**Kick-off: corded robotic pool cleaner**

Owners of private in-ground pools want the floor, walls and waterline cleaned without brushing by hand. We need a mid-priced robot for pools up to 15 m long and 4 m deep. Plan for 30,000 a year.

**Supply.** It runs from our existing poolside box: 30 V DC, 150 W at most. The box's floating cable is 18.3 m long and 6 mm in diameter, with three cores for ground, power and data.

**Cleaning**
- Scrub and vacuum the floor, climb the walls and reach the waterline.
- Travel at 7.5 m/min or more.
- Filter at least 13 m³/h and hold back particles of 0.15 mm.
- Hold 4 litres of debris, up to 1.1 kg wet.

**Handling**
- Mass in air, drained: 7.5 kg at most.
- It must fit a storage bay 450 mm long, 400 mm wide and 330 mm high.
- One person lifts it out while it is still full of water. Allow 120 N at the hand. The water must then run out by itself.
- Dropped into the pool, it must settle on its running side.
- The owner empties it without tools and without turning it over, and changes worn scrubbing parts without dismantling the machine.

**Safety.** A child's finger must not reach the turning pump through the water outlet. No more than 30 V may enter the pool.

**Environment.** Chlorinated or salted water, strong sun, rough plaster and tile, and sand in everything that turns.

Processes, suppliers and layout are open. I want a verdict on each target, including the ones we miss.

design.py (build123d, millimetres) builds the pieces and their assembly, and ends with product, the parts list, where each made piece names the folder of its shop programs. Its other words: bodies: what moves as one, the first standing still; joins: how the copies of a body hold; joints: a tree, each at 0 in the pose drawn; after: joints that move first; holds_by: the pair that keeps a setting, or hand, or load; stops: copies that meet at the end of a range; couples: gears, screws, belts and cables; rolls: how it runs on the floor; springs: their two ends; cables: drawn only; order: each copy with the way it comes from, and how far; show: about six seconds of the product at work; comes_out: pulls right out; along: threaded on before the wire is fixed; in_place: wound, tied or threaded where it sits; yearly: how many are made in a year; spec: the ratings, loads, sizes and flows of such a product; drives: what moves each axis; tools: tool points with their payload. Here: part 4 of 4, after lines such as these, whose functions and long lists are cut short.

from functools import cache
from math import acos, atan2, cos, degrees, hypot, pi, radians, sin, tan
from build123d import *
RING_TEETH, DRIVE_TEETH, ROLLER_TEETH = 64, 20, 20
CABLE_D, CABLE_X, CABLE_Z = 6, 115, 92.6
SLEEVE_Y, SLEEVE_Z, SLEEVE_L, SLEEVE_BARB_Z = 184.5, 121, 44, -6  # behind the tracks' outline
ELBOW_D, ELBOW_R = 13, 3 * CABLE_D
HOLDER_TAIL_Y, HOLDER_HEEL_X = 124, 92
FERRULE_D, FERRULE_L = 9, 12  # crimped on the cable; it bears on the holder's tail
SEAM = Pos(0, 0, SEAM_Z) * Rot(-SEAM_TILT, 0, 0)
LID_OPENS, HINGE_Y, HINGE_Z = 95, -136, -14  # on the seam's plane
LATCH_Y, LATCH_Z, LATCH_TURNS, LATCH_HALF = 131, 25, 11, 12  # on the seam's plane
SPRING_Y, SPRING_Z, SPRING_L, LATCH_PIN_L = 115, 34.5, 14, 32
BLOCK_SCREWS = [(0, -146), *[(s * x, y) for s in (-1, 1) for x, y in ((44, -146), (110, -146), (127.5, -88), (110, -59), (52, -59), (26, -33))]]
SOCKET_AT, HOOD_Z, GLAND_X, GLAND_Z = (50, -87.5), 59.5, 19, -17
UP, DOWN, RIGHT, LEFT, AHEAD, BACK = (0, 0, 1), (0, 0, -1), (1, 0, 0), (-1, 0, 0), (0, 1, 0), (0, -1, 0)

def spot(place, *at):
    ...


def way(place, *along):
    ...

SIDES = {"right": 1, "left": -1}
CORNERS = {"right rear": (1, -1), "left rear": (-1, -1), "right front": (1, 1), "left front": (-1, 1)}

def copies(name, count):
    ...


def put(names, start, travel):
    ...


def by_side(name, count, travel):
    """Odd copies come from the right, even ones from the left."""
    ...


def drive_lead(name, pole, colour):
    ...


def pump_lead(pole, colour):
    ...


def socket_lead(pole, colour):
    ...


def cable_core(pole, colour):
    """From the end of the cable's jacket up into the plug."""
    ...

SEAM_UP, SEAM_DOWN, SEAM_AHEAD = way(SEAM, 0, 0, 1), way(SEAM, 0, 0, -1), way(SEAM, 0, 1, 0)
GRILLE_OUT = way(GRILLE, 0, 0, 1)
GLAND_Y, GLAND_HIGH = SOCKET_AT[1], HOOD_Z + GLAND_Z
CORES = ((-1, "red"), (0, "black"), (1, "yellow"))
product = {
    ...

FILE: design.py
    "springs": [{"copy": "Latch spring-1", "from": ["lid", spot(SEAM, 0, SPRING_Y, SPRING_Z)], "to": ["latch", spot(SEAM, 0, SPRING_Y + SPRING_L, SPRING_Z)]}],
    "couples": [
        *[{"follows": f"{side} drive", "drive": f"{side} rear wheel", "ratio": RING_TEETH / DRIVE_TEETH, "between": [f"Drive pinion-{k + 1}", f"Wheel-{k + 1}"]} for k, side in enumerate(SIDES)],
        *[{"follows": f"{side} front wheel", "drive": f"{side} rear wheel", "between": [f"Wheel-{k + 3}", f"Wheel-{k + 1}"], "belt": f"Track-{k + 1}"} for k, side in enumerate(SIDES)],
        *[{"follows": f"{corner} roller", "drive": f"{corner} wheel", "ratio": RING_TEETH / ROLLER_TEETH, "between": [f"Roller pinion-{k + 1}", f"Wheel-{k + 1}"]} for k, corner in enumerate(CORNERS)],
    ],
    # It stands and rolls on its two tracks, and the wheels never touch the floor
    "rolls": {"along": list(AHEAD), "wheels": [[f"{corner} wheel", f"Wheel-{k + 1}"] for k, corner in enumerate(CORNERS)]},
    "drives": [
        *[{"joint": f"{side} rear wheel", "by": [f"Drive motor-{k + 1}", f"Drive motor shaft-{k + 1}"], "rated": 2.8, "peak": 7, "speed": 140} for k, side in enumerate(SIDES)],
        {"joint": "impeller", "by": ["Pump motor-1", "Pump motor shaft-1"], "rated": 0.2, "peak": 0.4, "speed": 16800},
    ],
    "tools": [{"on": "Canister-1", "at": [0, 30, 110], "payload_kg": 1.1}],
    # Rails: +30 V, 5 A from the poolside box (with the start and stop button, which cuts it), by the floating cable, plug, socket and J1 to fuse F1;
    # +5 V, 0.5 A from the step-down converter for the gate driver; +3.3 V, 0.1 A from its regulator for the controller and the accelerometer.
    # Right and left gearmotor, 0.7 A, 1.8 A peak: an H-bridge with a shunt each, J2 and J3. Pump motor, 2.5 A: a low-side transistor with a shunt, J4; it is ramped up while the tracks stand.
    # The bridges chop at 1.1 A, so that all three motors draw 4.7 A at most; with the pump off the controller raises that to 1.8 A for a second, to back out of a jam.
    # The third core carries the box's commands. There are no brakes or encoders: a track's shunt tells a stall, which stops it after 2 s, and the pump's tells water from air.
    # The floating cable ends in its sleeve; the rest of its 18.3 m, its swivel and the box are left out
    "cables": [
        {"d": CABLE_D, "finish": "black rubber", "through": [["chassis", list(at), list(heading)] for at, heading in (
            ((CABLE_X, SLEEVE_Y, SLEEVE_Z + 30), DOWN), ((CABLE_X, SLEEVE_Y, CABLE_Z + ELBOW_R), DOWN), ((CABLE_X, SLEEVE_Y - ELBOW_R, CABLE_Z), BACK), ((CABLE_X, HOLDER_TAIL_Y - FERRULE_L, CABLE_Z), BACK),
            ((116, 20, GLAND_HIGH), BACK), ((116, GLAND_Y + 22, GLAND_HIGH), BACK), ((94, GLAND_Y, GLAND_HIGH), LEFT), ((SOCKET_AT[0] + 6.5, GLAND_Y, GLAND_HIGH), LEFT))]},
        *[run(pole, colour) for run in (cable_core, socket_lead) for pole, colour in CORES],
        *[drive_lead(side, pole, colour) for side in SIDES for pole, colour in ((1, "red"), (-1, "black"))],
        *[pump_lead(pole, colour) for pole, colour in ((-1, "red"), (1, "black"))],
    ],
    "order": [
        {"group": "pump head", "steps": [
            {"put": ["Motor cover-1"]}, put("Shaft seal-3", UP, 15), put(["Pump motor-1", "Pump motor shaft-1"], DOWN, 80),
            put(copies("Screw O-ring", 2), UP, 10), put(copies("Pump motor screw", 2), UP, 20),
            put("Pump guard-1", UP, 30), put(copies("Guard screw", 2), UP, 30)]},
        {"group": "hood", "steps": [{"put": ["Connector hood-1"]}, put("Hood O-ring-1", UP, 10), put("Gland O-ring-1", RIGHT, 10), put("Cable gland-1", RIGHT, 15)]},
        *[{"group": f"{side} motor", "steps": [
            {"put": [f"Drive motor-{k + 1}", f"Drive motor shaft-{k + 1}"]}, put(f"Motor bracket-{k + 1}", (s, 0, 0), 50), put(copies("Face screw", 4)[k::2], (s, 0, 0), 45)]}
          for k, (side, s) in enumerate(SIDES.items())],
        {"group": "motor block", "steps": [
            {"put": ["Motor housing-1"]},
            *[put([f"Bearing outer ring-{k}", f"Bearing inner ring-{k}"], start, 20) for k, start in ((1, RIGHT), (2, LEFT))],
            put("Power socket-1", DOWN, 25), put("Socket nut-1", UP, 75),
            *[{"put": [f"@{side} motor"], "path": [[-s * 34, 0, 0], [0, 0, 80]]} for side, s in SIDES.items()],
            put("Motor clamp-1", UP, 45), put(copies("Clamp screw", 4), UP, 40), *by_side("Shaft seal", 2, 30),  # the seals slide over a sleeve on the shafts' flats
            put("Control board-1", UP, 25), put(copies("Board screw", 4), UP, 30),
            put("Block gasket-1", UP, 10), put("@pump head", UP, 70), put(copies("Cover screw", len(BLOCK_SCREWS)), UP, 30),
            put("Impeller-1", UP, 20), put("Impeller washer-1", UP, 10), put("Impeller screw-1", UP, 20),
            put("Power plug-1", DOWN, 20), put("@hood", DOWN, 20), put(copies("Hood screw", 2), DOWN, 40)]},
        *[{"group": f"{end} rollers", "steps": [
            {"put": [f"Centre support-{k + 1}"]},
            *[step for n, start in ((2 * k + 1, RIGHT), (2 * k + 2, LEFT)) for step in (
                put(f"Roller cap-{n}", start, 15), put(f"Roller core-{n}", start, 20), {"put": [f"Brush-{n}"], "in_place": "wound"})]]}
          for k, end in enumerate(("rear", "front"))],
        {"group": "shell", "steps": [
            {"put": ["Shell-1"]}, put("Handle-1", SEAM_AHEAD, 110), put(copies("Handle screw", 4), SEAM_DOWN, 130)]},
        {"group": "paddle", "steps": [{"put": ["Latch paddle-1"]}, put("Latch spring-1", way(SEAM, 0, -1, 0), 20)]},
        {"group": "latch", "steps": [
            {"put": ["Latch plate-1"]}, put("@paddle", SEAM_DOWN, 45), put("Latch pin-1", RIGHT, 60)]},
        {"group": "lid", "steps": [
            {"put": ["Lid-1"]}, put(copies("Hinge arm", 2), SEAM_DOWN, 40), put("Nozzle-1", SEAM_UP, 25), put("Hinge bar-1", SEAM_DOWN, 30), *by_side("Hinge pin", 2, 45),
            {"put": ["@latch"], "path": [way(SEAM, 0, 0, 3), way(SEAM, 0, 80, 0)]}, put(copies("Plate screw", 2), SEAM_DOWN, 50)]},
        {"group": "canister", "steps": [
            {"put": ["Canister-1"]}, *by_side("Side mesh", 2, 40), put(copies("Front mesh", 2), AHEAD, 40), put(copies("Upper mesh", 2), BACK, 25), put("Rear mesh-1", BACK, 110), put("Inlet flap-1", UP, 170), put("Canister top-1", UP, 60)]},

        {"group": "duct", "steps": [{"put": ["Pump duct-1"]}, put("Duct seal-1", UP, 15)]},
        {"group": "well", "steps": [{"put": ["Filter well-1"]}, put("Drain flap-1", BACK, 10)]},
        {"put": ["Chassis-1"]},
        put("Scraper-1", UP, 135), *by_side("Roller bush", 4, 45),
        put("@rear rollers", DOWN, 80), put("@front rollers", DOWN, 80), put(copies("Support screw", 2), DOWN, 70),
        put("@motor block", UP, 110), put(copies("Mount screw", 4), UP, 30),
        put("Cable holder-1", UP, 50), put(copies("Holder screw", 2), UP, 50), put("Cable sleeve-1", UP, 20), put("Cable ferrule-1", UP, 50),  # the three come threaded on the cable
        *by_side("Roller pinion", 4, 55), *by_side("Roller screw", 4, 65),
        *by_side("Drive pinion", 2, 35), *by_side("Pinion washer", 2, 30), *by_side("Pinion screw", 2, 35),
        *by_side("Wheel", 4, 40), *by_side("Wheel bush", 4, 45), *by_side("Wheel screw", 4, 45),
        {"put": copies("Track", 2), "in_place": "wound"},  # stretched over the wheels from the side
        *by_side("Hubcap", 4, 20), *by_side("Side cover", 2, 70),
        put(copies("Float", 2), UP, 20), put("@shell", UP, 190), put(copies("Shell screw", 4), UP, 130),
        put("@well", UP, 240), put(copies("Well screw", 2), DOWN, 20), put("@duct", UP, 70), put(copies("Duct screw", 2), UP, 65), put("@canister", UP, 230),
        {"put": ["@lid"], "path": [[0, 10.5, 0.5], way(SEAM, 0, 0, 90)]}, put(copies("Hinge bar screw", 2), way(SEAM, 0, -1, 0), 60),
        put("Grille-1", GRILLE_OUT, 40),
    ],
    "show": [
        {"move": {"roll": 350, "impeller": 3600}, "seconds": 2.5, "steady": True},
        {"move": {"latch": LATCH_TURNS}, "seconds": 0.4},
        {"move": {"lid": LID_OPENS}, "seconds": 1},
        {"move": {"canister": 150}, "seconds": 1},
        {"move": {"canister": 0}, "seconds": 0.8},
        {"move": {"lid": 0}, "seconds": 0.8},
        {"move": {"latch": 0}, "seconds": 0.3},
    ],
    # Flooded, it weighs about 5 N under water, and 3 N with the air that stays in its small pockets; its centre of buoyancy lies over its centre of mass. The handle lifts it while it is still full.
    "spec": {"grams": 6800, "volts": 30, "watts": 150, "depth_m": 4, "loads": [{"on": "Handle-1", "newtons": 120, "way": [0, 0.8, 0.6], "at": [0, 172, 170]}]},
}
